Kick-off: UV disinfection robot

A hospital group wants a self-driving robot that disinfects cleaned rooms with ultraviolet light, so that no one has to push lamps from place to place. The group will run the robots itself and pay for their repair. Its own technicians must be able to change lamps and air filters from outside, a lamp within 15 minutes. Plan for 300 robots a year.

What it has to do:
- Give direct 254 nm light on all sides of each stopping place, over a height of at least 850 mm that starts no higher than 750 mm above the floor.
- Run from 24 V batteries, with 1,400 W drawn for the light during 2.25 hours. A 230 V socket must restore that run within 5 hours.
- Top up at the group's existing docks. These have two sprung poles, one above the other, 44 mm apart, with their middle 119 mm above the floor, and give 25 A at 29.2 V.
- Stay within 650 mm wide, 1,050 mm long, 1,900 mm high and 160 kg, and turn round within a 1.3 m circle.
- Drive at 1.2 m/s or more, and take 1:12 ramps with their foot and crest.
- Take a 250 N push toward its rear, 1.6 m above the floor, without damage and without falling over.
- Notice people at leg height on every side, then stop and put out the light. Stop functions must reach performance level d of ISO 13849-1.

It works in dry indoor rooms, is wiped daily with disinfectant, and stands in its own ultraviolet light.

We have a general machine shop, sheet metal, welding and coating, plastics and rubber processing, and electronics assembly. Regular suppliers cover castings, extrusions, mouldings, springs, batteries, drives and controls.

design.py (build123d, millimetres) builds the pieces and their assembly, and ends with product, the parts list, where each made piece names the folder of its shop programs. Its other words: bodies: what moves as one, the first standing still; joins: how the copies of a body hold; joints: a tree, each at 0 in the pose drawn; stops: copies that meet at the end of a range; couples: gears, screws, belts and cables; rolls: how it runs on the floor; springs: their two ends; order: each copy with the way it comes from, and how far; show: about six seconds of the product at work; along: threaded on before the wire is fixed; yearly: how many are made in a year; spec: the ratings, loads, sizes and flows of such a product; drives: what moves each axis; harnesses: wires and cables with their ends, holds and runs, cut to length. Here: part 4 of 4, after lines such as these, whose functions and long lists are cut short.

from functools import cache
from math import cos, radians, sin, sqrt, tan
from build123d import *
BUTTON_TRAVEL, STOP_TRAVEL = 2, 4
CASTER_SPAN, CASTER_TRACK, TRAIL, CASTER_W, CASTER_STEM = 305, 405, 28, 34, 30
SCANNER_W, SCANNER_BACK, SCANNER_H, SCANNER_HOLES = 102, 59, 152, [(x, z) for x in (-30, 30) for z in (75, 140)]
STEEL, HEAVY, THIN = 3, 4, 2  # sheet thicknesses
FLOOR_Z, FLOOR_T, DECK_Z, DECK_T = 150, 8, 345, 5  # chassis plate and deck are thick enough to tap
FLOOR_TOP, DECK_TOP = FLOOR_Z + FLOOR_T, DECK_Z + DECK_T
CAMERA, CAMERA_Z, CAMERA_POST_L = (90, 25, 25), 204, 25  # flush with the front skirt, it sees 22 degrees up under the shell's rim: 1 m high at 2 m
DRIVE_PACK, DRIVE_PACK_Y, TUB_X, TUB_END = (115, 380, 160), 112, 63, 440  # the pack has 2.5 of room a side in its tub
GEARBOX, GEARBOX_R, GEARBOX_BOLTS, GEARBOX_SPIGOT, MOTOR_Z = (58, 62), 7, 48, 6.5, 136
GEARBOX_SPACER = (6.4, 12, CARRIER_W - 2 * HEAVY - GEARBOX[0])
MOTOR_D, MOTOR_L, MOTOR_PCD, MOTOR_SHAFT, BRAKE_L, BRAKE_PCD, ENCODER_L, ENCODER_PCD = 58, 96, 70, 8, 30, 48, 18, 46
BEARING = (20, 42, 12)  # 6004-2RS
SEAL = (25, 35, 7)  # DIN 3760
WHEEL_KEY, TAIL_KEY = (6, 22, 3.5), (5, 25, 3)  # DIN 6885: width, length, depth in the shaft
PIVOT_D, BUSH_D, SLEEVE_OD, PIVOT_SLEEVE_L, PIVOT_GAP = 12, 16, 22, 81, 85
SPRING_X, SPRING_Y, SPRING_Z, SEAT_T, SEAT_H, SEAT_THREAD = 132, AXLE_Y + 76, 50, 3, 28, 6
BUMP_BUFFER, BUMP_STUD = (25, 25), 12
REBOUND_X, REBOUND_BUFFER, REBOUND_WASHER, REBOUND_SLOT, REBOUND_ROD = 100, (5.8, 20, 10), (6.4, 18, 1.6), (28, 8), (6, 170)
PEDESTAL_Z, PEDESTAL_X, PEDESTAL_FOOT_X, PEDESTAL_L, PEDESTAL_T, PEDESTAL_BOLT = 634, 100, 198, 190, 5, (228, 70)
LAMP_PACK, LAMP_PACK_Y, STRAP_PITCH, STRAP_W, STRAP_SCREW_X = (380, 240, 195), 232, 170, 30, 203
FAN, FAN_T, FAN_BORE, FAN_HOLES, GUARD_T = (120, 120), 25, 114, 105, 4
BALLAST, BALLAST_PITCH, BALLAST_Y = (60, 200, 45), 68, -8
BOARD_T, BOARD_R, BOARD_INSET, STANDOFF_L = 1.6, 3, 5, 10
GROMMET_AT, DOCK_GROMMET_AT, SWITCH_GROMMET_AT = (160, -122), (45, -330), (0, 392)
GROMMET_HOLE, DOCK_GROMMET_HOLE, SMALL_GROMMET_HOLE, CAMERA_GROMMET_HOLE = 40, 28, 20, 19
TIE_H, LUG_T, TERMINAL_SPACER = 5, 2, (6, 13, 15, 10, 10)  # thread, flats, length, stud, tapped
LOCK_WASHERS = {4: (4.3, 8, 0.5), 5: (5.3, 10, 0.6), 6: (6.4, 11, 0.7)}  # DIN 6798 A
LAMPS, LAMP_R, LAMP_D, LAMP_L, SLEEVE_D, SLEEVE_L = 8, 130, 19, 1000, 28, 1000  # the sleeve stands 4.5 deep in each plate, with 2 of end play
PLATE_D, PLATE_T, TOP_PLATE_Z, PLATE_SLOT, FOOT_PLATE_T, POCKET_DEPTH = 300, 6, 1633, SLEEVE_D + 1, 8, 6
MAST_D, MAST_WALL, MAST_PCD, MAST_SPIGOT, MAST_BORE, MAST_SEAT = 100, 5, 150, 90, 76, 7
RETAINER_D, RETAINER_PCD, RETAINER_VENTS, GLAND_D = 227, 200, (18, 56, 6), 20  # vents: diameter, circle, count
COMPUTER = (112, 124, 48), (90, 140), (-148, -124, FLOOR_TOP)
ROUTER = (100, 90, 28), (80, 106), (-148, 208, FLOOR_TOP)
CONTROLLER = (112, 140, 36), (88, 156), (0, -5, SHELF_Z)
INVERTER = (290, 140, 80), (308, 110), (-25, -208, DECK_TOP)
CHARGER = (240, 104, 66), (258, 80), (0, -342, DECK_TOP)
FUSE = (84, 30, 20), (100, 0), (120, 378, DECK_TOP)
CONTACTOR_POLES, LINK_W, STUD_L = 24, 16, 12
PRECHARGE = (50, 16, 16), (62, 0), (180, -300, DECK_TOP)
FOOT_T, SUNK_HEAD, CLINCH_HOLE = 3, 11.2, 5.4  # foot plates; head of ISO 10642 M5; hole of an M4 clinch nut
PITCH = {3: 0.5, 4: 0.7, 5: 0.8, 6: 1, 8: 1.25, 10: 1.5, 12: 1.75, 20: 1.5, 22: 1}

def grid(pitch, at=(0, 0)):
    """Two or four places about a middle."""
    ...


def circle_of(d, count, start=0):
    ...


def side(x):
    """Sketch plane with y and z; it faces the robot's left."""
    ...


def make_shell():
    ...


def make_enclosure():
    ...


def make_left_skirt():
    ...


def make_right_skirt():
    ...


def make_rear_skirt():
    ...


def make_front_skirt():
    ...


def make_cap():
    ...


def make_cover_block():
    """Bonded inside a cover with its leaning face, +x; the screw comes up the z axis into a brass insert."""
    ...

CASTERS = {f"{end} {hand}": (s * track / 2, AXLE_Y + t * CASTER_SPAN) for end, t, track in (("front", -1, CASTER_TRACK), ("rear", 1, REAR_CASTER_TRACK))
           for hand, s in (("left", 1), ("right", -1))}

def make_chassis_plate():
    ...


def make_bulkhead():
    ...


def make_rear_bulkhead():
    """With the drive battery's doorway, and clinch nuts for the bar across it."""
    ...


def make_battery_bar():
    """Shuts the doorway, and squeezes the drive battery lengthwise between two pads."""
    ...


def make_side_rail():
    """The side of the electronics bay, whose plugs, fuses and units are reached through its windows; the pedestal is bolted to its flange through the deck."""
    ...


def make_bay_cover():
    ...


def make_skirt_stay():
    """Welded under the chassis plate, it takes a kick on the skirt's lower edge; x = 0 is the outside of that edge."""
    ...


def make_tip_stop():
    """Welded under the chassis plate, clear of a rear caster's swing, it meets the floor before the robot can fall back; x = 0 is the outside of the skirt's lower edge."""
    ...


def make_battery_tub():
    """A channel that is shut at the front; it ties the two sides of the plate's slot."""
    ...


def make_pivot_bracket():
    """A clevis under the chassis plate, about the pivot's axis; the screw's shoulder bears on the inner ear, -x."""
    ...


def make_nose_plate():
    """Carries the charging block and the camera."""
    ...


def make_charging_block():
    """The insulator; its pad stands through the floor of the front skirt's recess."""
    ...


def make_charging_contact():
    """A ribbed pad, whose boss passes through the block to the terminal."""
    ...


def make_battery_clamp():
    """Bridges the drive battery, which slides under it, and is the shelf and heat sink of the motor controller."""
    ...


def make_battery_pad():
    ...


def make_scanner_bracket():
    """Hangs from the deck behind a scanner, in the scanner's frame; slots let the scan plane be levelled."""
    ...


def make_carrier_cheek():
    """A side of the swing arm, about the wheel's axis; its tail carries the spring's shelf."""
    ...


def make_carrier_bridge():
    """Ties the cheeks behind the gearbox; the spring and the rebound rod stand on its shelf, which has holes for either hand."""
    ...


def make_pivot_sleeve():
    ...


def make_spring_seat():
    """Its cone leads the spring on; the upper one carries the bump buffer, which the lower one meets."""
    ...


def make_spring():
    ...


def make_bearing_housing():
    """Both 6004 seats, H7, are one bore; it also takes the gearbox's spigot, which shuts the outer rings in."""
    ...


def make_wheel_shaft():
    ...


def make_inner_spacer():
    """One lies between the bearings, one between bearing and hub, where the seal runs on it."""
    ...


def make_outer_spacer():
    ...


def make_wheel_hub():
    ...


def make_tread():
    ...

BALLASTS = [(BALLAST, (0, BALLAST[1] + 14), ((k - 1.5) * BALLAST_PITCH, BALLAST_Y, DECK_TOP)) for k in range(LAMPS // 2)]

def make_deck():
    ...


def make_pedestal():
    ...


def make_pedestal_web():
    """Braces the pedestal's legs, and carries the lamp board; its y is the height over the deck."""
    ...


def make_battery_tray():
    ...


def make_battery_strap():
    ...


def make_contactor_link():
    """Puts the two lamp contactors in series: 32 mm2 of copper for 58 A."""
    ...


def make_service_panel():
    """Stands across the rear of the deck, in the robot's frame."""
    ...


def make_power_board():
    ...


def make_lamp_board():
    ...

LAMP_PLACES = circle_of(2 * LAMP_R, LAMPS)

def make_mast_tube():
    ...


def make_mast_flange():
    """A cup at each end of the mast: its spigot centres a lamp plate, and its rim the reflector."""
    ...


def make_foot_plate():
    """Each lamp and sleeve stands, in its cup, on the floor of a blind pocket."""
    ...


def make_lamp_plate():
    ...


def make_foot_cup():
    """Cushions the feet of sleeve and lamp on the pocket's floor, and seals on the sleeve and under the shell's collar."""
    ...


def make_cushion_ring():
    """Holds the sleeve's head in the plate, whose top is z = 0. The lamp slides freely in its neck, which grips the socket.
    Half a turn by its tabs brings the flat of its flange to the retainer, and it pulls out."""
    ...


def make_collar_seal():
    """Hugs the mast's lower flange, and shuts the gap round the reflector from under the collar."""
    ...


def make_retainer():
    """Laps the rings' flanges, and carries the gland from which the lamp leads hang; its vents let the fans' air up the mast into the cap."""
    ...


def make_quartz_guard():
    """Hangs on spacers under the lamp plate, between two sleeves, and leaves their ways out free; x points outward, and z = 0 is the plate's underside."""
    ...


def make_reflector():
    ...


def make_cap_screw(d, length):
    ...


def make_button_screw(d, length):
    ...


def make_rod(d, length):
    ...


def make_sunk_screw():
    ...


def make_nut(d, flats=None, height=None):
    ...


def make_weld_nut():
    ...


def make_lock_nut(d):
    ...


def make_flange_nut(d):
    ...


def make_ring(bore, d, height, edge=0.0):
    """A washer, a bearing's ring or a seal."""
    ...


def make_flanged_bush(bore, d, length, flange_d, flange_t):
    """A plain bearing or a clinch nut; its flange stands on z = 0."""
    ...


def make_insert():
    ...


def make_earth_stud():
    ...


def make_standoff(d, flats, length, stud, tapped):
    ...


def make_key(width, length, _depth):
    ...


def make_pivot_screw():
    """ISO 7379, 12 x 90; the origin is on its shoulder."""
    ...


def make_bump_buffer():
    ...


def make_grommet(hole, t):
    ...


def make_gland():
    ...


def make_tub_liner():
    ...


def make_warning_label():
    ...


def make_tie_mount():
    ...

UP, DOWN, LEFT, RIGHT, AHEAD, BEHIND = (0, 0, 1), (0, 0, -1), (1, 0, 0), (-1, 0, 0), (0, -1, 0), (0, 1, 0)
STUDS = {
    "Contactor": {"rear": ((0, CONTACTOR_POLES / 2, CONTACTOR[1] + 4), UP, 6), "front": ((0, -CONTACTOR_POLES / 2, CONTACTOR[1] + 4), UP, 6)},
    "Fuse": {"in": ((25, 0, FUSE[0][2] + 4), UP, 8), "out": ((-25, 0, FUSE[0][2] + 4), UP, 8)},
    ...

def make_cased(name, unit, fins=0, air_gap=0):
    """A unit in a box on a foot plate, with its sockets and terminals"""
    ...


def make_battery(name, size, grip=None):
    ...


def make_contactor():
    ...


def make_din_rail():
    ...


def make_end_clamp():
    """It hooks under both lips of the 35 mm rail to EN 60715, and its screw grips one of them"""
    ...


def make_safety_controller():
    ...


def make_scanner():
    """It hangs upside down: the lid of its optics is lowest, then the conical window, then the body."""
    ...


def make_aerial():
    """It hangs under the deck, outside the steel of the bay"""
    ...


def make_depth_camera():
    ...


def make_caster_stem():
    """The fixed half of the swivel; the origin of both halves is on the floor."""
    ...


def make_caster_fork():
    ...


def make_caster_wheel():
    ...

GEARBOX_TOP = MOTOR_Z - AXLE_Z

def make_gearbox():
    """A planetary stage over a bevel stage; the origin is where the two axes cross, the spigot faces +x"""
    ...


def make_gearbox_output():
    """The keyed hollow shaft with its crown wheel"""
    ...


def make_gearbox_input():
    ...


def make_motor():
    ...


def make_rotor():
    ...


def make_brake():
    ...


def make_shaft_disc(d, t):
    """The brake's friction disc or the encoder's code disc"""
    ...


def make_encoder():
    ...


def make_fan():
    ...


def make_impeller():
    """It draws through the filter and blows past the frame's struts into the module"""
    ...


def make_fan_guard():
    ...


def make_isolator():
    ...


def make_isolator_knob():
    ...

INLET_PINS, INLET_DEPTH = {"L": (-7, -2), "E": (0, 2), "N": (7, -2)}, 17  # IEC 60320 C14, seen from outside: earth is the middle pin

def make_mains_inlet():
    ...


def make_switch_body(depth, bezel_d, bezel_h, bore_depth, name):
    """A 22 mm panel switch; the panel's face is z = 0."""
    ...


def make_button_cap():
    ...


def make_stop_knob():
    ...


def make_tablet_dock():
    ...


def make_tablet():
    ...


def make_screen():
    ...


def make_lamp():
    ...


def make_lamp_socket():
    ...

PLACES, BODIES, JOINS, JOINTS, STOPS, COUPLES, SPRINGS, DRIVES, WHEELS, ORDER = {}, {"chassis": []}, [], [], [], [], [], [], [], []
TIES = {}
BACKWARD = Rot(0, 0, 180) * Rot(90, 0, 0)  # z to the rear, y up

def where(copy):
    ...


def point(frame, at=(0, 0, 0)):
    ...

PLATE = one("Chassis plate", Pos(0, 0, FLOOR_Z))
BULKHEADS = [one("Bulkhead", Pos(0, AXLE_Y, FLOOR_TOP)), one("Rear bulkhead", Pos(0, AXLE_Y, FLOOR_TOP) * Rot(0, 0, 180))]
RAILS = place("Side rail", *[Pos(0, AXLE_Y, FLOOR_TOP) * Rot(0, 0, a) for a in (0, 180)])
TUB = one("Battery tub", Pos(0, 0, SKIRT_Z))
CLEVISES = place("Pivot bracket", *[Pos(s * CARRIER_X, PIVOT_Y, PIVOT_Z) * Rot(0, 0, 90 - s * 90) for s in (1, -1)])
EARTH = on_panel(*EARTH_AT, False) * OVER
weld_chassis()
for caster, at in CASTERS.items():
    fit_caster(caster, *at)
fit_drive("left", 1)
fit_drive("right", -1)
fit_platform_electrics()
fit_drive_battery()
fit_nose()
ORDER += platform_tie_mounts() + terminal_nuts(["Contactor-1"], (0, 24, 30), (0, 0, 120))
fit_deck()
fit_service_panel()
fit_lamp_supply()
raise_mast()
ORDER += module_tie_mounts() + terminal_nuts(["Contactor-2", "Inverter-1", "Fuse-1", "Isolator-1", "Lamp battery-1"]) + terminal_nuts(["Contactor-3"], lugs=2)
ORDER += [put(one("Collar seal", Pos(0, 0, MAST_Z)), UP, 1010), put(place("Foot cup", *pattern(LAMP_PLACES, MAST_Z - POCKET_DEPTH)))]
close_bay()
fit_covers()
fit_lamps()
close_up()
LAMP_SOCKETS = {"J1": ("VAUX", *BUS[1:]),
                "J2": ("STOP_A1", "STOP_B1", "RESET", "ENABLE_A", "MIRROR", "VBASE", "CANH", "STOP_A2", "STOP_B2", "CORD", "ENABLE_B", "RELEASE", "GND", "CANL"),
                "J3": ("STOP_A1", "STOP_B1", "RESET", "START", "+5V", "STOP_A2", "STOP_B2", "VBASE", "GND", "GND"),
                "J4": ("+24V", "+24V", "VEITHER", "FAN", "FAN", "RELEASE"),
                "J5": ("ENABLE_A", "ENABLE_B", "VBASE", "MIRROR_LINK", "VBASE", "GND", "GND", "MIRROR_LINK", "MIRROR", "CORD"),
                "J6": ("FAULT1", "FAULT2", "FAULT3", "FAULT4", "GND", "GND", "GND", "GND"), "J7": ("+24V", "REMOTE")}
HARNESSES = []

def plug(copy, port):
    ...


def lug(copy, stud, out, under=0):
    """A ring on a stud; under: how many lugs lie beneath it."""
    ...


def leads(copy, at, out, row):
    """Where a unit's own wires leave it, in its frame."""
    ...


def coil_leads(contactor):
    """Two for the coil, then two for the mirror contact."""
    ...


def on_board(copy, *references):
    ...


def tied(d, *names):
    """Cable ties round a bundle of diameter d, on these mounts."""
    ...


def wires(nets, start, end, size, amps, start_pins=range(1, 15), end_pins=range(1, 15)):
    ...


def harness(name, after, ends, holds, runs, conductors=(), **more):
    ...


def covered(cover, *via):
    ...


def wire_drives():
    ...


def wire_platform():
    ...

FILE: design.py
def wire_lamp_supply():
    battery, inverter, first, second, after = "Lamp battery-1", "Inverter-1", "Contactor-2", "Contactor-3", TIES["riser"]
    heavy, amps = "25 mm2 flex", 58
    for name, net, start, end, via in (
            ("Battery link", "LAMP+", lug(battery, "plus", LEFT), lug("Fuse-1", "in", LEFT), [140, (205, 372, 415)]),
            ("Fuse link", "LAMP+FUSED", lug("Fuse-1", "out", RIGHT), lug("Isolator-1", "in", DOWN), [117]),
            ("Inverter link", "LAMP+SWITCHED", lug(second, "front", AHEAD), lug(inverter, "plus", AHEAD), [180, (146, -328, 430)])):
        harness(name, after, {"from": start, "to": end}, {}, [["from", *via, "to"]], wires([net], "from", "to", heavy, amps))
    harness("Lamp supply", after,
            {"minus": lug(battery, "minus", LEFT), "isolator": lug("Isolator-1", "out", LEFT), "inverter": lug(inverter, "minus", LEFT), "contactor": lug(first, "rear", BEHIND)},
            tied(17.5, "heavy 1", "heavy 2", "heavy 3"),
            [["minus", 94, (195, 357, 503), "heavy 1"], ["isolator", 240, (150, 388, 520), (200, 362, 514), "heavy 1"], ["heavy 1", 173, "heavy 2", 230, "heavy 3"],
             ["heavy 3", 145, (160, -150, 445), "inverter"], ["heavy 3", 105, "contactor"]],
            wires(["LAMP-"], "minus", "inverter", heavy, amps) + wires(["LAMP+ISOLATED"], "isolator", "contactor", heavy, amps))
    for name, net, stud, s, via in (("Precharge in", "LAMP+LINK", "rear", -1, [125, (138, -280, 372), (150, -246, 404)]), ("Precharge out", "LAMP+SWITCHED", "front", 1, [85, (226, -285, 385)])):
        ends = {"resistor": leads("Precharge resistor-1", (s * PRECHARGE[0][0] / 2, 0, 10), (s, 0, 0), BEHIND), "stud": lug(second, stud, (s, 0, 0), 1)}
        harness(name, after, ends, {}, [["resistor", *via, "stud"]], wires([net], "resistor", "stud", "1.5 mm2 silicone", 1.2))
    inlet, stud = where("Mains inlet-1"), point(EARTH, (0, 0, LOCK_WASHERS[5][2]))
    rings = {name: {"on": "Earth stud-1", "by": "ring M5", "at": stud, "out": out, "row": AHEAD} for name, out in (("earth in", LEFT), ("earth out", DOWN))}
    blades = {"on": "Mains inlet-1", "by": "spade 4.8", "at": point(inlet, (0, 0, -INLET_DEPTH)), "out": AHEAD, "row": LEFT,
              "pins": {pin: point(inlet, (*at, -INLET_DEPTH)) for pin, at in INLET_PINS.items()}}
    harness("Mains", after, {"inlet": blades, **rings, "charger": plug("Charger-1", "mains")},
            tied(7, *(f"mains {k}" for k in range(5))),
            [["inlet", 115, (-50, 378, 375), "mains 0"], ["inlet", 85, (-42, 388, 408), "earth in"], ["earth out", 95, (-78, 405, 368), "mains 0"],
             covered("sleeve", "mains 0", 155, (-195, 370, 385), "mains 1", 173, "mains 2", 222, "mains 3", 215, (-205, -170, 385), "mains 4", 145, (-190, -330, 370), "charger")],
            wires(("MAINS_L", "MAINS_N"), "inlet", "charger", "1 mm2 600 V", 6, ("L", "N")) + wires(["PE"], "inlet", "earth in", "1 mm2 600 V", 0, ["E"])
            + wires(["PE"], "charger", "earth out", "1 mm2 600 V", 0, [3]))
    harness("Charger lead", after, {"charger": plug("Charger-1", "out"), "battery": plug(battery, "charge")}, tied(12, "charge"),
            [["charger", 330, (-110, -290, 478), (-175, -170, 500), "charge", 135, "battery"]], wires(("LAMP+CHARGE", "LAMP-"), "charger", "battery", "10 mm2 flex", 40))
    ballasts, supply = [f"Ballast-{k}" for k in range(1, len(BALLASTS) + 1)], ("AC_L", "AC_N", "PE")
    pairs = list(zip(ballasts, ballasts[1:]))
    mast = {"on": "Earth screw-1", "by": "ring M5", "at": point(where("Earth screw-1"), (0, 0, -LUG_T)), "out": (0.5, 0.87, 0), "row": DOWN}
    harness("Ballast supply", after, {"inverter": plug(inverter, "mains"), "mast": mast} | {b: plug(b, "mains") for b in ballasts}, tied(6, "ballasts") | tied(3, "mast earth"),
            [["inverter", 125, "ballasts", 195, (-150, 50, 400), (-125, 62, 438), ballasts[0]], *([a, 110, point(where(a), (BALLAST_PITCH / 2, 70, 90)), b] for a, b in pairs),
             [ballasts[-1], 135, "mast earth", 135, "mast"]],
            wires(supply, "inverter", ballasts[0], "1 mm2 600 V", 5.8) + [wire for a, b in pairs for wire in wires(supply, a, b, "1 mm2 600 V", 4.4, (4, 5, 6))]
            + wires(["PE"], ballasts[-1], "mast", "1 mm2 600 V", 0, [6]))
    ends, conductors = {b: plug(b, "lamps") for b in ballasts}, []
    runs = [covered("sleeve", "riser", 1160, (0, -35, 560), (0, 5, PEDESTAL_Z), "gland"), *([b, length, "riser"] for b, length in zip(ballasts, (175, 135, 135, 175)))]
    for k, (x, y) in enumerate(LAMP_PLACES):
        socket, inward = f"Lamp socket-{k + 1}", Vector(-x, -y).normalized()
        ends[socket] = leads(socket, inward * LAMP_D / 2 + Vector(0, 0, 9), inward, inward.cross(Vector(UP))) | {"by": "spring", "fitted_in_place": True}
        runs.append(["gland", 150, (x / 4, y / 4, TOP_PLATE_Z + 34), socket])
        conductors += wires([f"TUBE{k + 1}_{pin}" for pin in range(1, 5)], ballasts[k // 2], socket, "0.5 mm2 PTFE", 0.9, range(1 + k % 2 * 4, 9))
    harness("Lamp leads", "Lamp socket-1", ends, tied(10, "riser") | {"gland": {"by": "Gland-1", "at": point(where("Gland-1"), (0, 0, 8)), "along": UP}}, runs, conductors)


def wire_lamp_control():
    board, after, thin = "Lamp board-1", TIES["riser"], "AWG22"
    stop = ("STOP_A1", "STOP_B1", "STOP_A2", "STOP_B2")
    harness("Main switch", after, {"switch": plug("Isolator-1", "auxiliary"), "drive": plug("Drive battery-1", "wake"), "lamp": plug("Lamp battery-1", "wake")}, tied(3, "wake"),
            [covered("twisted", "switch", 75, "lamp"),
             covered("twisted", "switch", 235, (*SWITCH_GROMMET_AT, DECK_TOP + 12), (*SWITCH_GROMMET_AT, DECK_Z - 10), (-25, 335, 315), "wake", 105, (-32, 340, 220), "drive")],
            wires(("DRIVE_WAKE1", "DRIVE_WAKE2"), "switch", "drive", thin, 0.01, (1, 3)) + wires(("LAMP_WAKE1", "LAMP_WAKE2"), "switch", "lamp", thin, 0.01, (2, 4)))
    harness("Auxiliary", after, {"battery": plug("Lamp battery-1", "aux"), **on_board(board, "J1")}, tied(4, "aux"),
            [covered("twisted", "battery", 175, "aux", 160, (105, -140, 541), "J1")], wires(LAMP_SOCKETS["J1"], "battery", "J1", thin, 1))
    harness("Module link", after, {"safety": plug("Safety controller-1", "stop"), **on_board("Power board-1", "J6"), **on_board(board, "J2")},
            tied(7.2, "link 1", "link 2") | {"fork": {"at": (GROMMET_AT[0] + 4, GROMMET_AT[1] - 6, DECK_Z - 20), "along": UP}},
            [covered("spiral", "safety", 175, (140, 135, 250), (180, 140, 300), "link 2", 137, "link 1", 105, (178, -108, 298), "fork"), covered("twisted", "J6", 150, "fork"),
             covered("spiral", "fork", 250, (152, -128, 405), (85, -150, 475), "J2")],
            wires((*stop, "RESET", "ENABLE_A", "ENABLE_B", "MIRROR", "CORD"), "J2", "safety", thin, 0.15, (1, 2, 8, 9, 3, 4, 11, 5, 10))
            + wires(("VBASE>+24V", "CANH", "RELEASE", "GND", "CANL"), "J2", "J6", thin, 0.7, (6, 7, 12, 13, 14)))
    harness("Console", "@shell",
            {**on_board(board, "J3"), "start": plug("Button body-1", "contacts"), "reset": plug("Button body-2", "contacts"), "stop": plug("Stop switch-1", "contacts"), "tablet": plug("Tablet dock-1", "power")},
            tied(6, "console 1", "console 2") | tied(3, "console 3"),
            [covered("spiral", "J3", 250, (-25, -160, 465), "console 1"), ["console 1", 72, "console 2"], ["console 1", 105, (-20, -245, 495), "tablet"],
             ["console 2", 125, (-110, -295, 492), "start"], ["console 2", 140, (-20, -335, 460), "stop"], ["console 2", 115, "console 3", 140, (115, -290, 482), "reset"]],
            wires(stop, "J3", "stop", thin, 0.02, (1, 2, 6, 7)) + wires(("RESET", "VBASE"), "J3", "reset", thin, 0.02, (3, 8)) + wires(("START", "GND"), "J3", "start", thin, 0.01, (4, 9))
            + wires(("+5V", "GND"), "J3", "tablet", thin, 1.6, (5, 10)))
    fans = {hand: leads(f"Fan-{k}", (s * 47, -60, 12), AHEAD, LEFT) for hand, s, k in (("left fan", 1, 1), ("right fan", -1, 2))}
    harness("Rear", after, {**on_board(board, "J4"), **fans, "release": plug("Release switch-1", "contacts")}, tied(5, "rear 1", "rear 2", "rear 3"),
            [covered("spiral", "J4", 160, (-98, -140, 548), "rear 3", 270, (-125, 90, 560), "rear 2", 138, "rear 1"),
             ["rear 1", 220, (-50, 355, 560), (30, 400, 540), "left fan"], ["rear 1", 140, (-72, 355, 560), "right fan"], ["rear 1", 185, (-60, 355, 560), (-52, 370, 520), (-42, 368, 460), "release"]],
            wires(("+24V", "FAN"), "J4", "left fan", thin, 0.2, (1, 4)) + wires(("+24V", "FAN"), "J4", "right fan", thin, 0.2, (2, 5)) + wires(("VEITHER", "RELEASE"), "J4", "release", thin, 0.7, (3, 6)))
    harness("Interlocks", after, {**on_board(board, "J5"), "first": coil_leads("Contactor-2"), "second": coil_leads("Contactor-3"), "charger": plug("Charger-1", "interlock")}, tied(5, "coil lead"),
            [covered("spiral", "J5", 180, (95, -165, 490), (128, -186, 450), "coil lead"), ["coil lead", 90, (140, -212, 378), "first"], ["coil lead", 85, "second"],
             ["coil lead", 150, (132, -275, 392), (152, -312, 390), "charger"]],
            wires(("ENABLE_A", "GND", "VBASE", "MIRROR_LINK"), "J5", "first", thin, 0.15, (1, 6, 3, 8)) + wires(("ENABLE_B", "GND", "MIRROR_LINK", "MIRROR"), "J5", "second", thin, 0.15, (2, 7, 4, 9))
            + wires(("VBASE", "CORD"), "J5", "charger", thin, 0.02, (5, 10)))
    harness("Inverter remote", after, {**on_board(board, "J7"), "inverter": plug("Inverter-1", "remote")}, {}, [covered("twisted", "J7", 120, "inverter")], wires(LAMP_SOCKETS["J7"], "J7", "inverter", thin, 0.01))
    ballasts = [f"Ballast-{k}" for k in range(1, len(BALLASTS) + 1)]
    harness("Ballast faults", after, on_board(board, "J6") | {b: plug(b, "fault") for b in ballasts}, {}, [["J6", length, b] for b, length in zip(ballasts, (135, 105, 130, 195))],
            [wire for k, b in enumerate(ballasts, 1) for wire in wires((f"FAULT{k}", "GND"), "J6", b, thin, 0.01, (k, k + 4))])


wire_drives()
wire_platform()
wire_lamp_supply()
wire_lamp_control()


def copies(piece, shape):
    return [location * shape for location in PLACES[piece]]


if __name__ == "__main__":
    assembly = Compound(children=[
        *copies("Shell", make_shell()),  # Shell
        *copies("Enclosure", make_enclosure()),  # Enclosure
        *copies("Cap", make_cap()),  # Cap

        *copies("Left skirt", make_left_skirt()),  # Left skirt
        *copies("Right skirt", make_right_skirt()),  # Right skirt
        *copies("Rear skirt", make_rear_skirt()),  # Rear skirt
        *copies("Front skirt", make_front_skirt()),  # Front skirt
        *copies("Cover block", make_cover_block()),  # Cover block
        *copies("Chassis plate", make_chassis_plate()),  # Chassis plate
        *copies("Bulkhead", make_bulkhead()),  # Bulkhead
        *copies("Rear bulkhead", make_rear_bulkhead()),  # Rear bulkhead
        *copies("Side rail", make_side_rail()),  # Side rail
        *copies("Bay cover", make_bay_cover()),  # Bay cover
        *copies("Skirt stay", make_skirt_stay()),  # Skirt stay
        *copies("Tip stop", make_tip_stop()),  # Tip stop
        *copies("Battery tub", make_battery_tub()),  # Battery tub
        *copies("Battery bar", make_battery_bar()),  # Battery bar
        *copies("Pivot bracket", make_pivot_bracket()),  # Pivot bracket
        *copies("Nose plate", make_nose_plate()),  # Nose plate
        *copies("Scanner bracket", make_scanner_bracket()),  # Scanner bracket
        *copies("Carrier cheek", make_carrier_cheek()),  # Carrier cheek
        *copies("Carrier bridge", make_carrier_bridge()),  # Carrier bridge
        *copies("Pivot sleeve", make_pivot_sleeve()),  # Pivot sleeve
        *copies("Charging block", make_charging_block()),  # Charging block
        *copies("Charging contact", make_charging_contact()),  # Charging contact
        *copies("Battery clamp", make_battery_clamp()),  # Battery clamp
        *copies("Battery pad", make_battery_pad()),  # Battery pad
        *copies("Spring seat", make_spring_seat()),  # Spring seat
        *copies("Spring", make_spring()),  # Spring
        *copies("Bearing housing", make_bearing_housing()),  # Bearing housing
        *copies("Wheel shaft", make_wheel_shaft()),  # Wheel shaft
        *copies("Inner spacer", make_inner_spacer()),  # Inner spacer
        *copies("Outer spacer", make_outer_spacer()),  # Outer spacer
        *copies("Wheel hub", make_wheel_hub()),  # Wheel hub
        *copies("Tread", make_tread()),  # Tread
        *copies("Deck", make_deck()),  # Deck
        *copies("Pedestal", make_pedestal()),  # Pedestal
        *copies("Pedestal web", make_pedestal_web()),  # Pedestal web
        *copies("Battery tray", make_battery_tray()),  # Battery tray
        *copies("Service panel", make_service_panel()),  # Service panel
        *copies("Retainer", make_retainer()),  # Retainer
        *copies("Battery strap", make_battery_strap()),  # Battery strap
        *copies("Contactor link", make_contactor_link()),  # Contactor link
        *copies("Power board", make_power_board()),  # Power board
        *copies("Lamp board", make_lamp_board()),  # Lamp board
        *copies("Mast tube", make_mast_tube()),  # Mast tube
        *copies("Mast flange", make_mast_flange()),  # Mast flange
        *copies("Foot plate", make_foot_plate()),  # Foot plate
        *copies("Lamp plate", make_lamp_plate()),  # Lamp plate
        *copies("Quartz guard", make_quartz_guard()),  # Quartz guard
        *copies("Cushion ring", make_cushion_ring()),  # Cushion ring
        *copies("Foot cup", make_foot_cup()),  # Foot cup
        *copies("Collar seal", make_collar_seal()),  # Collar seal
        *copies("Reflector", make_reflector()),  # Reflector
        *copies("Caster stem", make_caster_stem()),  # Caster stem
        *copies("Caster fork", make_caster_fork()),  # Caster fork
        *copies("Caster wheel", make_caster_wheel()),  # Caster wheel
        *copies("Gearbox", make_gearbox()),  # Gearbox
        *copies("Gearbox output", make_gearbox_output()),  # Gearbox output
        *copies("Gearbox input", make_gearbox_input()),  # Gearbox input
        *copies("Motor", make_motor()),  # Motor
        *copies("Rotor", make_rotor()),  # Rotor
        *copies("Brake", make_brake()),  # Brake
        *copies("Brake disc", make_shaft_disc(38, 5.6)),  # Brake disc
        *copies("Encoder", make_encoder()),  # Encoder
        *copies("Code disc", make_shaft_disc(28, 5)),  # Code disc
        *copies("Bearing outer ring", make_ring(27.1, BEARING[1], BEARING[2], 0.3)),  # Bearing outer ring
        *copies("Bearing inner ring", make_ring(BEARING[0], 27, BEARING[2], 0.3)),  # Bearing inner ring
        *copies("Shaft seal", make_ring(*SEAL, 0.5)),  # Shaft seal
        *copies("Wheel key", make_key(*WHEEL_KEY)),  # Wheel key
        *copies("Gearbox key", make_key(*TAIL_KEY)),  # Gearbox key
        *copies("Hub washer", make_ring(6.4, 30, 3)),  # Hub washer
        *copies("Pivot bush", make_flanged_bush(PIVOT_D, BUSH_D, 14.5, SLEEVE_OD, 1.5)),  # Pivot bush
        *copies("Pivot screw", make_pivot_screw()),  # Pivot screw
        *copies("Bump buffer", make_bump_buffer()),  # Bump buffer
        *copies("Rebound buffer", make_ring(*REBOUND_BUFFER)),  # Rebound buffer
        *copies("Drive battery", make_battery("Drive battery", DRIVE_PACK, (84, 64, 28))),  # Drive battery
        *copies("Lamp battery", make_battery("Lamp battery", LAMP_PACK)),  # Lamp battery
        *copies("Motor controller", make_cased("Motor controller", CONTROLLER, 7)),  # Motor controller
        *copies("Computer", make_cased("Computer", COMPUTER, 9, 4)),  # Computer
        *copies("Router", make_cased("Router", ROUTER)),  # Router
        *copies("Aerial", make_aerial()),  # Aerial
        *copies("Safety controller", make_safety_controller()),  # Safety controller
        *copies("DIN rail", make_din_rail()),  # DIN rail
        *copies("End clamp", make_end_clamp()),  # End clamp
        *copies("Scanner", make_scanner()),  # Scanner
        *copies("Depth camera", make_depth_camera()),  # Depth camera
        *copies("Contactor", make_contactor()),  # Contactor
        *copies("Precharge resistor", make_cased("Precharge resistor", PRECHARGE)),  # Precharge resistor
        *copies("Inverter", make_cased("Inverter", INVERTER, 19)),  # Inverter
        *copies("Charger", make_cased("Charger", CHARGER, 11)),  # Charger
        *copies("Ballast", make_cased("Ballast", BALLASTS[0])),  # Ballast
        *copies("Fuse", make_cased("Fuse", FUSE)),  # Fuse
        *copies("Isolator", make_isolator()),  # Isolator
        *copies("Isolator knob", make_isolator_knob()),  # Isolator knob
        *copies("Mains inlet", make_mains_inlet()),  # Mains inlet
        *copies("Fan", make_fan()),  # Fan
        *copies("Impeller", make_impeller()),  # Impeller
        *copies("Fan filter", make_fan_guard()),  # Fan filter
        *copies("Button body", make_switch_body(32, 29, 3, 6 + BUTTON_TRAVEL, "Button body")),  # Button body
        *copies("Green cap", make_button_cap()),  # Green cap
        *copies("Dark cap", make_button_cap()),  # Dark cap
        *copies("Release switch", make_switch_body(32, 29, 3, 6 + BUTTON_TRAVEL, "Release switch")),  # Release switch
        *copies("Release cap", make_button_cap()),  # Release cap
        *copies("Stop switch", make_switch_body(42, 26, 3, 6 + STOP_TRAVEL, "Stop switch")),  # Stop switch
        *copies("Stop knob", make_stop_knob()),  # Stop knob
        *copies("Ring nut", make_nut(22, 26, 4)),  # Ring nut
        *copies("Tablet dock", make_tablet_dock()),  # Tablet dock
        *copies("Tablet", make_tablet()),  # Tablet
        *copies("Screen", make_screen()),  # Screen
        *copies("Lamp", make_lamp()),  # Lamp
        *copies("Quartz sleeve", make_ring(SLEEVE_D - 3, SLEEVE_D, SLEEVE_L)),  # Quartz sleeve
        *copies("Lamp socket", make_lamp_socket()),  # Lamp socket
        *copies("Gland", make_gland()),  # Gland
        *copies("Gland nut", make_nut(GLAND_D, 26, 5)),  # Gland nut
        *copies("Grommet", make_grommet(GROMMET_HOLE, DECK_T)),  # Grommet
        *copies("Tie mount", make_tie_mount()),  # Tie mount
        *copies("Tub liner", make_tub_liner()),  # Tub liner
        *copies("Warning label", make_warning_label()),  # Warning label
        *copies("Standoff", make_standoff(3, 5.5, STANDOFF_L, 5, 7)),  # Standoff
        *copies("Camera post", make_standoff(3, 5.5, CAMERA_POST_L, 5, 7)),  # Camera post
        *copies("Weld nut M8", make_weld_nut()),  # Weld nut M8
        *copies("Clinch nut M4", make_flanged_bush(4, CLINCH_HOLE, 0.9, 7.9, 2)),  # Clinch nut M4
        *copies("Clinch nut M6", make_flanged_bush(6, 8.7, 0.9, 11, 4)),  # Clinch nut M6
        *copies("Earth stud", make_earth_stud()),  # Earth stud
        *copies("Insert M5", make_insert()),  # Insert M5
        *copies("Washer M12", make_ring(13, 24, 2.5)),  # Washer M12
        *copies("Wide washer M6", make_ring(*REBOUND_WASHER)),  # Wide washer M6
        *copies("Contact screw", make_cap_screw(6, 10)),  # Contact screw
        *copies("Sunk screw M5x16", make_sunk_screw()),  # Sunk screw M5x16
        *copies("Tablet plate", make_ring(12, 30, 0.5)),  # Tablet plate
        *copies("Small grommet", make_grommet(SMALL_GROMMET_HOLE, DECK_T)),  # Small grommet
        *copies("Floor grommet", make_grommet(DOCK_GROMMET_HOLE, FLOOR_T)),  # Floor grommet
        *copies("Camera grommet", make_grommet(CAMERA_GROMMET_HOLE, STEEL)),  # Camera grommet
        *copies("Terminal spacer", make_standoff(*TERMINAL_SPACER)),  # Terminal spacer
        *copies("Flange nut M6", make_flange_nut(6)),  # Flange nut M6
        *copies("Flange nut M8", make_flange_nut(8)),  # Flange nut M8
        *copies("Lock nut M3", make_lock_nut(3)),  # Lock nut M3
        *copies("Lock nut M5", make_lock_nut(5)),  # Lock nut M5
        *copies("Lock nut M6", make_lock_nut(6)),  # Lock nut M6
        *copies("Lock nut M10", make_lock_nut(10)),  # Lock nut M10
        *copies("Lock nut M12", make_lock_nut(12)),  # Lock nut M12
        *copies("Gearbox spacer", make_ring(*GEARBOX_SPACER)),  # Gearbox spacer
        *copies("Earth screw", make_cap_screw(5, 25)),  # Earth screw
        *copies("Finger guard", make_fan_guard()),  # Finger guard
        *copies("Lock washer M4", make_ring(*LOCK_WASHERS[4])),  # Lock washer M4
        *copies("Lock washer M5", make_ring(*LOCK_WASHERS[5])),  # Lock washer M5
        *copies("Lock washer M6", make_ring(*LOCK_WASHERS[6])),  # Lock washer M6
        *copies("Nut M5", make_nut(5)),  # Nut M5
        *copies("Screw M3x8", make_cap_screw(3, 8)),  # Screw M3x8
        *copies("Screw M3x10", make_cap_screw(3, 10)),  # Screw M3x10
        *copies("Screw M3x35", make_cap_screw(3, 35)),  # Screw M3x35
        *copies("Screw M4x8", make_cap_screw(4, 8)),  # Screw M4x8
        *copies("Screw M4x14", make_cap_screw(4, 14)),  # Screw M4x14
        *copies("Screw M5x10", make_cap_screw(5, 10)),  # Screw M5x10
        *copies("Screw M6x16", make_cap_screw(6, 16)),  # Screw M6x16
        *copies("Screw M6x20", make_cap_screw(6, 20)),  # Screw M6x20
        *copies("Screw M6x25", make_cap_screw(6, 25)),  # Screw M6x25
        *copies("Rebound rod", make_rod(*REBOUND_ROD)),  # Rebound rod
        *copies("Screw M8x25", make_cap_screw(8, 25)),  # Screw M8x25
        *copies("Button screw M3x6", make_button_screw(3, 6)),  # Button screw M3x6
        *copies("Button screw M4x8", make_button_screw(4, 8)),  # Button screw M4x8
        *copies("Button screw M4x16", make_button_screw(4, 16)),  # Button screw M4x16
        *copies("Button screw M5x8", make_button_screw(5, 8)),  # Button screw M5x8
        *copies("Button screw M5x12", make_button_screw(5, 12)),  # Button screw M5x12
        *copies("Button screw M5x16", make_button_screw(5, 16)),  # Button screw M5x16
        *copies("Button screw M8x16", make_button_screw(8, 16)),  # Button screw M8x16
    ])


def threads(d, places, z0, z1, male=False, frame=Location()):
    return [{"male": male, "d": d, "pitch": PITCH[d], "from": point(frame, (x, y, z0)), "to": point(frame, (x, y, z1))} for x, y in places]


def stud_threads(unit):
    return [thread for at, axis, d in STUDS[unit].values() for thread in threads(d, [(0, 0)], 0, STUD_L, True, Plane(at, z_dir=axis).location)]


def standoff_threads(d, _flats, length, stud, tapped):
    return threads(d, [(0, 0)], 0, -stud, True) + threads(d, [(0, 0)], length, length - tapped)


def bought(name, finish, grams, **more):
    return {"bought": name, "finish": finish, "grams": grams, **more}


ABS, POM, S235, SHEET_ALLOY, BAR_ALLOY = "ABS", "acetal (POM)", "mild steel S235", "aluminium 5052-H32", "aluminium 6061-T6"
CASTER_UNIT = "hooded swivel castor 125, double ball race, sealed wheel bearings, stem M12, 100 kg"
GEARBOX_UNIT = "right-angle planetary gearbox 13:1, 25 N m, hollow shaft 14, tapped on both faces, greased and sealed"
MOTOR_UNIT = "brushless motor 24 V 250 W, 3000 rpm, 0.8 N m, with Hall sensors"
BRAKE_UNIT = "spring-applied brake 24 V 8 W, 1.5 N m"
ENCODER_UNIT = "incremental encoder 5 V, 2500 pulses, with two separate outputs"
FAN_UNIT = "fan 120 x 25 with brushless motor, 24 V 4 W"  # its M4 threads are nuts captive in its corners
ISOLATOR_UNIT = "rotary battery isolator switch 48 V 200 A, with detents and two auxiliary contacts"
BUTTON_UNIT = "push button switch 22 mm, 24 V 1 A"
RELEASE_UNIT = "push-on push-off switch 22 mm, 24 V 3 A"
STOP_UNIT = "emergency stop switch 22 mm, two NC contacts, 24 V 2 A"
TABLET_UNIT = "8 inch tablet with Wi-Fi, 5 V 8 W"

product = {
    "name": "UV-C disinfection robot",
    "yearly": 300,
    "pieces": {
        "Shell": {"folder": "shell", "material": ABS, "finish": "white paint"},
        "Enclosure": {"folder": "enclosure", "material": ABS, "finish": "#a2a3a5 paint"},
        "Cap": {"folder": "cap", "material": ABS, "finish": "white paint"},
        "Left skirt": {"folder": "left_skirt", "material": ABS, "finish": "white paint"},
        "Right skirt": {"folder": "right_skirt", "material": ABS, "finish": "white paint"},
        "Rear skirt": {"folder": "rear_skirt", "material": ABS, "finish": "white paint"},
        "Front skirt": {"folder": "front_skirt", "material": ABS, "finish": "white paint"},
        "Cover block": {"folder": "cover_block", "material": ABS, "finish": "white plastic"},
        "Chassis plate": {"folder": "chassis_plate", "material": S235, "finish": "black paint"},
        "Bulkhead": {"folder": "bulkhead", "material": S235, "finish": "black paint"},
        "Rear bulkhead": {"folder": "rear_bulkhead", "material": S235, "finish": "black paint"},
        "Side rail": {"folder": "side_rail", "material": S235, "finish": "black paint"},
        "Bay cover": {"folder": "bay_cover", "material": S235, "finish": "black paint"},
        "Skirt stay": {"folder": "skirt_stay", "material": S235, "finish": "black paint"},
        "Tip stop": {"folder": "tip_stop", "material": S235, "finish": "black paint"},
        "Battery tub": {"folder": "battery_tub", "material": S235, "finish": "black paint"},
        "Battery bar": {"folder": "battery_bar", "material": S235, "finish": "black paint"},
        "Pivot bracket": {"folder": "pivot_bracket", "material": S235, "finish": "black paint"},
        "Nose plate": {"folder": "nose_plate", "material": S235, "finish": "black paint"},
        "Scanner bracket": {"folder": "scanner_bracket", "material": S235, "finish": "black paint"},
        "Carrier cheek": {"folder": "carrier_cheek", "material": S235, "finish": "black paint"},
        "Carrier bridge": {"folder": "carrier_bridge", "material": S235, "finish": "black paint"},
        "Pivot sleeve": {"folder": "pivot_sleeve", "material": S235, "finish": "black paint"},
        "Charging block": {"folder": "charging_block", "material": POM, "finish": "#d2d2d2 plastic"},
        "Charging contact": {"folder": "charging_contact", "material": "copper", "finish": "nickel"},
        "Battery clamp": {"folder": "battery_clamp", "material": SHEET_ALLOY, "finish": "aluminium"},
        "Battery pad": {"folder": "battery_pad", "material": "foam", "finish": "black rubber"},
        "Spring seat": {"folder": "spring_seat", "material": BAR_ALLOY, "finish": "aluminium"},
        "Spring": {"folder": "spring", "material": "spring steel", "finish": "blackened steel"},
        "Bearing housing": {"folder": "bearing_housing", "material": BAR_ALLOY, "finish": "aluminium"},
        "Wheel shaft": {"folder": "wheel_shaft", "material": "steel C45", "finish": "blackened steel"},
        "Inner spacer": {"folder": "inner_spacer", "material": "stainless steel 303", "finish": "stainless steel"},
        "Outer spacer": {"folder": "outer_spacer", "material": BAR_ALLOY, "finish": "aluminium"},
        "Wheel hub": {"folder": "wheel_hub", "material": BAR_ALLOY, "finish": "aluminium"},
        "Tread": {"folder": "tread", "material": "rubber NBR", "finish": "#3a3a3a rubber"},
        "Deck": {"folder": "deck", "material": SHEET_ALLOY, "finish": "aluminium"},
        "Pedestal": {"folder": "pedestal", "material": SHEET_ALLOY, "finish": "aluminium"},
        "Pedestal web": {"folder": "pedestal_web", "material": SHEET_ALLOY, "finish": "aluminium"},
        "Battery tray": {"folder": "battery_tray", "material": SHEET_ALLOY, "finish": "aluminium"},
        "Service panel": {"folder": "service_panel", "material": SHEET_ALLOY, "finish": "aluminium"},
        "Retainer": {"folder": "retainer", "material": SHEET_ALLOY, "finish": "aluminium"},
        "Battery strap": {"folder": "battery_strap", "material": S235, "finish": "zinc steel"},
        "Contactor link": {"folder": "contactor_link", "material": "copper", "finish": "nickel"},
        "Power board": {"folder": "power_board", "material": "FR4", "finish": "green"},
        "Lamp board": {"folder": "lamp_board", "material": "FR4", "finish": "green"},
        "Mast tube": {"folder": "mast_tube", "material": BAR_ALLOY, "finish": "black anodised aluminium"},
        "Mast flange": {"folder": "mast_flange", "material": BAR_ALLOY, "finish": "black anodised aluminium"},
        "Foot plate": {"folder": "foot_plate", "material": BAR_ALLOY, "finish": "black anodised aluminium"},
        "Lamp plate": {"folder": "lamp_plate", "material": BAR_ALLOY, "finish": "black anodised aluminium"},
        "Quartz guard": {"folder": "quartz_guard", "material": SHEET_ALLOY, "finish": "aluminium"},
        "Cushion ring": {"folder": "cushion_ring", "material": "silicone", "finish": "#303030 rubber"},
        "Foot cup": {"folder": "foot_cup", "material": "silicone", "finish": "#303030 rubber"},
        "Collar seal": {"folder": "collar_seal", "material": "foam", "finish": "black rubber"},
        "Reflector": {"folder": "reflector", "material": "aluminium 1050-H14", "finish": "polished aluminium"},
        "Caster stem": bought(CASTER_UNIT, "blackened steel", 220, threads=threads(12, [(0, 0)], FLOOR_Z, FLOOR_Z + CASTER_STEM, True)),
        "Caster fork": bought(CASTER_UNIT, "#2c2c2e plastic", 420),
        "Caster wheel": bought(CASTER_UNIT, "#48484a rubber", 340),
        "Gearbox": bought(GEARBOX_UNIT, "aluminium", 1100, threads=[thread for s in (1, -1) for thread in threads(6, grid((GEARBOX_BOLTS, GEARBOX_BOLTS)), 0, -s * 15, frame=side(s * GEARBOX[0] / 2).location)]
                        + threads(4, circle_of(MOTOR_PCD, 4, 45), GEARBOX_TOP, GEARBOX_TOP - 10)),
        "Gearbox output": bought(GEARBOX_UNIT, "steel", 180),
        "Gearbox input": bought(GEARBOX_UNIT, "steel", 80),
        "Motor": bought(MOTOR_UNIT, "black paint", 1000, threads=threads(3, circle_of(BRAKE_PCD, 3, 90), MOTOR_L, MOTOR_L - 8)),
        "Rotor": bought(MOTOR_UNIT, "steel", 420),
        "Brake": bought(BRAKE_UNIT, "zinc steel", 380, threads=threads(3, circle_of(ENCODER_PCD, 2), BRAKE_L, BRAKE_L - 8)),
        "Brake disc": bought(BRAKE_UNIT, "#6b5a48 plastic", 25),
        "Encoder": bought(ENCODER_UNIT, "black plastic", 30),
        "Code disc": bought(ENCODER_UNIT, "aluminium", 6),
        "Bearing outer ring": {"bought": "BEARING 6004"},
        "Bearing inner ring": {"bought": "BEARING 6004"},
        "Shaft seal": bought("lip seal DIN 3760 A 25 x 35 x 7", "black rubber", 6, material="rubber NBR"),
        "Wheel key": bought("parallel key DIN 6885 A 6 x 6 x 22", "steel", 6),
        "Gearbox key": bought("parallel key DIN 6885 A 5 x 5 x 25", "steel", 5),
        "Hub washer": bought("shaft end washer 6.4 x 30 x 3", "zinc steel", 16),
        "Pivot bush": bought("flanged bronze bush 12 x 16 x 16", "bronze", 12, material="sintered bronze"),
        "Pivot screw": bought("shoulder screw ISO 7379 12 x 90, M10", "blackened steel", 105, threads=threads(10, [(0, 0)], 0, -16, True)),
        "Bump buffer": bought("rubber buffer 25 x 25, stud M6 x 12", "black rubber", 22, material="rubber NR", threads=threads(SEAT_THREAD, [(0, 0)], 0, -BUMP_STUD, True)),
        "Rebound buffer": bought("hollow rubber buffer 20 x 10, for M6", "black rubber", 4, material="rubber NR"),
        "Drive battery": bought("lithium battery pack 24 V 40 Ah with protection (BMS), thermistor, fuse and wake input", "#27344a plastic", 9000),
        "Lamp battery": bought("LiFePO4 battery pack 25.6 V 150 Ah with protection (BMS), thermistor, CAN, wake input, two fused charge ports and a fused auxiliary port", "#27344a plastic", 32000, threads=stud_threads("Lamp battery")),
        "Motor controller": bought("two-channel brushless motor controller 24 V 2 x 30 A with Hall and encoder inputs, two-channel safe torque off, precharge and CAN", "black anodised aluminium", 550),
        "Computer": bought("fanless computer 24 V 25 W with CAN and two Ethernet ports", "dark grey paint", 700),
        "Router": bought("Wi-Fi router 24 V 6 W with two Ethernet ports and two aerial sockets", "white plastic", 200),
        "Aerial": bought("adhesive Wi-Fi aerial 2.4 and 5 GHz, SMA", "black plastic", 30),
        "Safety controller": bought("modular safety controller 24 V 5 W with speed monitor and 2 A outputs, for a DIN rail", "#e8c21a plastic", 450),
        "DIN rail": bought("DIN rail EN 60715 35 x 7.5 x 130", "zinc steel", 45),
        "End clamp": bought("screw end clamp for a 35 mm DIN rail, 50 x 10", "zinc steel", 25),
        "Scanner": bought("safety laser scanner, 270 degrees, 24 V 8 W, with Ethernet", "black plastic", 1200, threads=threads(5, SCANNER_HOLES, SCANNER_BACK, SCANNER_BACK - 9, frame=BACKWARD)),
        "Depth camera": bought("USB depth camera 5 V 2 W", "dark grey paint", 72, threads=threads(3, grid((45, 0)), 0, 6)),
        "Contactor": bought("sealed DC contactor 100 A with mirror contact, coil 24 V 3 W with suppressor", "black plastic", 200, threads=stud_threads("Contactor")),
        "Precharge resistor": bought("aluminium-housed resistor 22 ohm 50 W, with leads", "aluminium", 35),
        "Inverter": bought("sine inverter 24 V to 230 V, 1600 W, with remote-on input, soft start, and overload, earth-leakage and thermal cut-out", "#2f5f9e paint", 5200, threads=stud_threads("Inverter")),
        "Charger": bought("two-bank battery charger 230 V 6 A to 29.2 V 40 A, up to 10 A of it on an isolated second output, with fuse, thermal cut-out and interlock contact", "aluminium", 2900),
        "Ballast": bought("twin electronic preheat ballast 230 V, 2 x 150 W, with fault contact", "aluminium", 900),
        "Fuse": bought("bolt-down fuse 80 A 32 V in its holder", "black plastic", 110, threads=stud_threads("Fuse")),
        "Isolator": bought(ISOLATOR_UNIT, "black plastic", 190, threads=threads(4, grid((52, 52)), 0, -10) + stud_threads("Isolator")),
        "Isolator knob": bought(ISOLATOR_UNIT, "#b81e24 plastic", 20),
        "Mains inlet": bought("mains inlet IEC 60320 C14, 250 V 10 A", "black plastic", 20),
        "Fan": bought(FAN_UNIT, "black plastic", 110, threads=threads(4, grid((FAN_HOLES, FAN_HOLES)), 0, FAN_T)),
        "Impeller": bought(FAN_UNIT, "black plastic", 60),
        "Fan filter": bought("filter guard, 120 mm", "black plastic", 35),
        "Button body": bought(BUTTON_UNIT, "#1c261e plastic", 22, threads=threads(22, [(0, 0)], 0, -16, True)),
        "Green cap": bought(BUTTON_UNIT, "#1d6a30 plastic", 3),
        "Dark cap": bought(BUTTON_UNIT, "#30382a plastic", 3),
        "Release switch": bought(RELEASE_UNIT, "black plastic", 24, threads=threads(22, [(0, 0)], 0, -16, True)),
        "Release cap": bought(RELEASE_UNIT, "#e8c21a plastic", 3),
        "Stop switch": bought(STOP_UNIT, "#d0d0d0 plastic", 35, threads=threads(22, [(0, 0)], 0, -16, True)),
        "Stop knob": bought(STOP_UNIT, "#b81e24 plastic", 12),
        "Ring nut": bought("ring nut M22 x 1", "black plastic", 2, threads=threads(22, [(0, 0)], 0, 4)),
        "Tablet dock": bought("charging dock with spring pins and a ring magnet of 15 N, 5 V 2 A, 22 mm panel mount", "black plastic", 20, threads=threads(22, [(0, 0)], 0, -14, True)),
        "Tablet": bought(TABLET_UNIT, "white plastic", 260),
        "Screen": bought(TABLET_UNIT, "#3c3e40 plastic", 50),
        "Lamp": bought("UV-C amalgam lamp 254 nm, 150 W 1.8 A, 19 x 1000, G10q, 12,000 h", "#b4fff8 plastic", 130, material="glass"),
        "Quartz sleeve": bought("quartz lamp sleeve 28 x 1.5 x 1000", "#7dfff0 plastic", 270, material="glass"),
        "Lamp socket": bought("ceramic socket G10q with spring terminals", "white ceramic", 12),
        "Gland": bought("cable gland M20 x 1.5", "grey plastic", 10, threads=threads(20, [(0, 0)], 0, -8, True)),
        "Gland nut": bought("lock nut M20 x 1.5", "grey plastic", 2, threads=threads(20, [(0, 0)], 0, 5)),
        "Grommet": bought("rubber grommet, hole 40, panel 5", "black rubber", 8, material="rubber EPDM"),
        "Tie mount": bought("adhesive cable tie mount 19 x 19", "white plastic", 1),
        "Tub liner": bought("adhesive felt strip 15 x 3 x 300", "grey felt", 3, material="felt"),
        "Warning label": bought("adhesive aluminium warning label 160 x 80 x 0.5, against pushing the tower sideways", "#e8c21a paint", 17),
        "Standoff": bought("hexagon spacer M3 x 10, male and female", "brass", 2, threads=standoff_threads(3, 5.5, STANDOFF_L, 5, 7)),
        "Camera post": bought("hexagon spacer M3 x 25, male and female", "blackened steel", 5, threads=standoff_threads(3, 5.5, CAMERA_POST_L, 5, 7)),
        "Weld nut M8": bought("weld nut DIN 929 M8", "steel", 6, material=S235, threads=threads(8, [(0, 0)], 0, 6.5)),
        "Clinch nut M4": {"bought": "CLINCH M4"},
        "Clinch nut M6": {"bought": "CLINCH M6"},
        "Earth stud": {"bought": "STUD M5x16"},
        "Insert M5": {"bought": "INSERT M5x8"},
        "Washer M12": {"bought": "ISO7089 M12", "finish": "blackened steel"},
        "Wide washer M6": bought("wide washer ISO 7093 6.4 x 18 x 1.6", "zinc steel", 3),
        "Contact screw": {"bought": "ISO4762 M6x10"},
        "Sunk screw M5x16": {"bought": "ISO10642 M5x16"},
        "Tablet plate": bought("adhesive steel ring 12 x 30 x 0.5", "steel", 2, material=S235),
        "Small grommet": bought("rubber grommet, hole 20, panel 5", "black rubber", 3, material="rubber EPDM"),
        "Floor grommet": bought("rubber grommet, hole 28, panel 8", "black rubber", 6, material="rubber EPDM"),
        "Camera grommet": bought("rubber grommet, hole 19, panel 3", "black rubber", 2, material="rubber EPDM"),
        "Terminal spacer": bought("brass hexagon spacer M6 x 15, male and female, 13 across flats", "brass", 18, threads=standoff_threads(*TERMINAL_SPACER)),
        "Flange nut M6": bought("serrated flange nut DIN 6923 M6", "zinc steel", 3, threads=threads(6, [(0, 0)], 0, 6)),
        "Flange nut M8": bought("serrated flange nut DIN 6923 M8", "zinc steel", 7, threads=threads(8, [(0, 0)], 0, 8)),
        "Lock nut M3": {"bought": "ISO10511 M3"},
        "Lock nut M5": {"bought": "ISO7040 M5"},
        "Lock nut M6": {"bought": "ISO7040 M6"},
        "Lock nut M10": {"bought": "ISO7040 M10"},
        "Lock nut M12": {"bought": "ISO7040 M12", "finish": "blackened steel"},
        "Gearbox spacer": bought("steel spacer 6.4 x 12 x 10", "zinc steel", 6),
        "Earth screw": {"bought": "ISO4762 M5x25"},
        "Finger guard": bought("finger guard, 120 mm", "black plastic", 30),
        "Lock washer M4": bought("toothed lock washer DIN 6798 A 4.3", "zinc steel", 0.1),
        "Lock washer M5": bought("toothed lock washer DIN 6798 A 5.3", "zinc steel", 0.2),
        "Lock washer M6": bought("toothed lock washer DIN 6798 A 6.4", "zinc steel", 0.3),
        "Nut M5": {"bought": "ISO4032 M5"},
        "Screw M3x8": {"bought": "ISO4762 M3x8"},
        "Screw M3x10": {"bought": "ISO4762 M3x10"},
        "Screw M3x35": {"bought": "ISO4762 M3x35"},
        "Screw M4x8": {"bought": "ISO4762 M4x8"},
        "Screw M4x14": {"bought": "ISO4762 M4x14"},
        "Screw M5x10": {"bought": "ISO4762 M5x10"},
        "Screw M6x16": {"bought": "ISO4762 M6x16"},
        "Screw M6x20": {"bought": "ISO4762 M6x20"},
        "Screw M6x25": {"bought": "ISO4762 M6x25"},
        "Rebound rod": {"bought": "ROD M6x170"},
        "Screw M8x25": {"bought": "ISO4762 M8x25"},
        "Button screw M3x6": {"bought": "ISO7380 M3x6"},
        "Button screw M4x8": {"bought": "ISO7380 M4x8"},
        "Button screw M4x16": {"bought": "ISO7380 M4x16"},
        "Button screw M5x8": {"bought": "ISO7380 M5x8"},
        "Button screw M5x12": {"bought": "ISO7380 M5x12"},
        "Button screw M5x16": {"bought": "ISO7380 M5x16"},
        "Button screw M8x16": {"bought": "ISO7380 M8x16"},
    },
    "bodies": BODIES, "joins": JOINS, "joints": JOINTS, "stops": STOPS, "couples": COUPLES, "springs": SPRINGS, "drives": DRIVES,
    "rolls": {"along": AHEAD, "wheels": WHEELS},
    "harnesses": HARNESSES,
    "order": ORDER,
    "show": [{"move": {"start button": BUTTON_TRAVEL}, "seconds": 0.3}, {"move": {"start button": 0}, "seconds": 0.2}, {"light": True, "seconds": 0.5},
             {"move": {"roll": 700, "left fan": 1440, "right fan": 1440}, "seconds": 2.2},
             {"move": {"roll": 580, "left fan": 1980, "right fan": 1980, **{f"{caster} swivel": 180 for caster in CASTERS}}, "seconds": 0.8},
             {"move": {"roll": 0, "left fan": 3240, "right fan": 3240}, "seconds": 1.8},
             {"move": {"stop button": STOP_TRAVEL}, "seconds": 0.3}, {"light": False, "seconds": 0.3}],
    "spec": {"size": [660, 930, 1710], "grams": 140000, "volts": 24, "watts": 1400, "run_hours": 2.25,
             "loads": [{"on": "Mast tube-1", "newtons": 250, "way": BEHIND, "at": [0, -MAST_D / 2, 1600]}]},
}
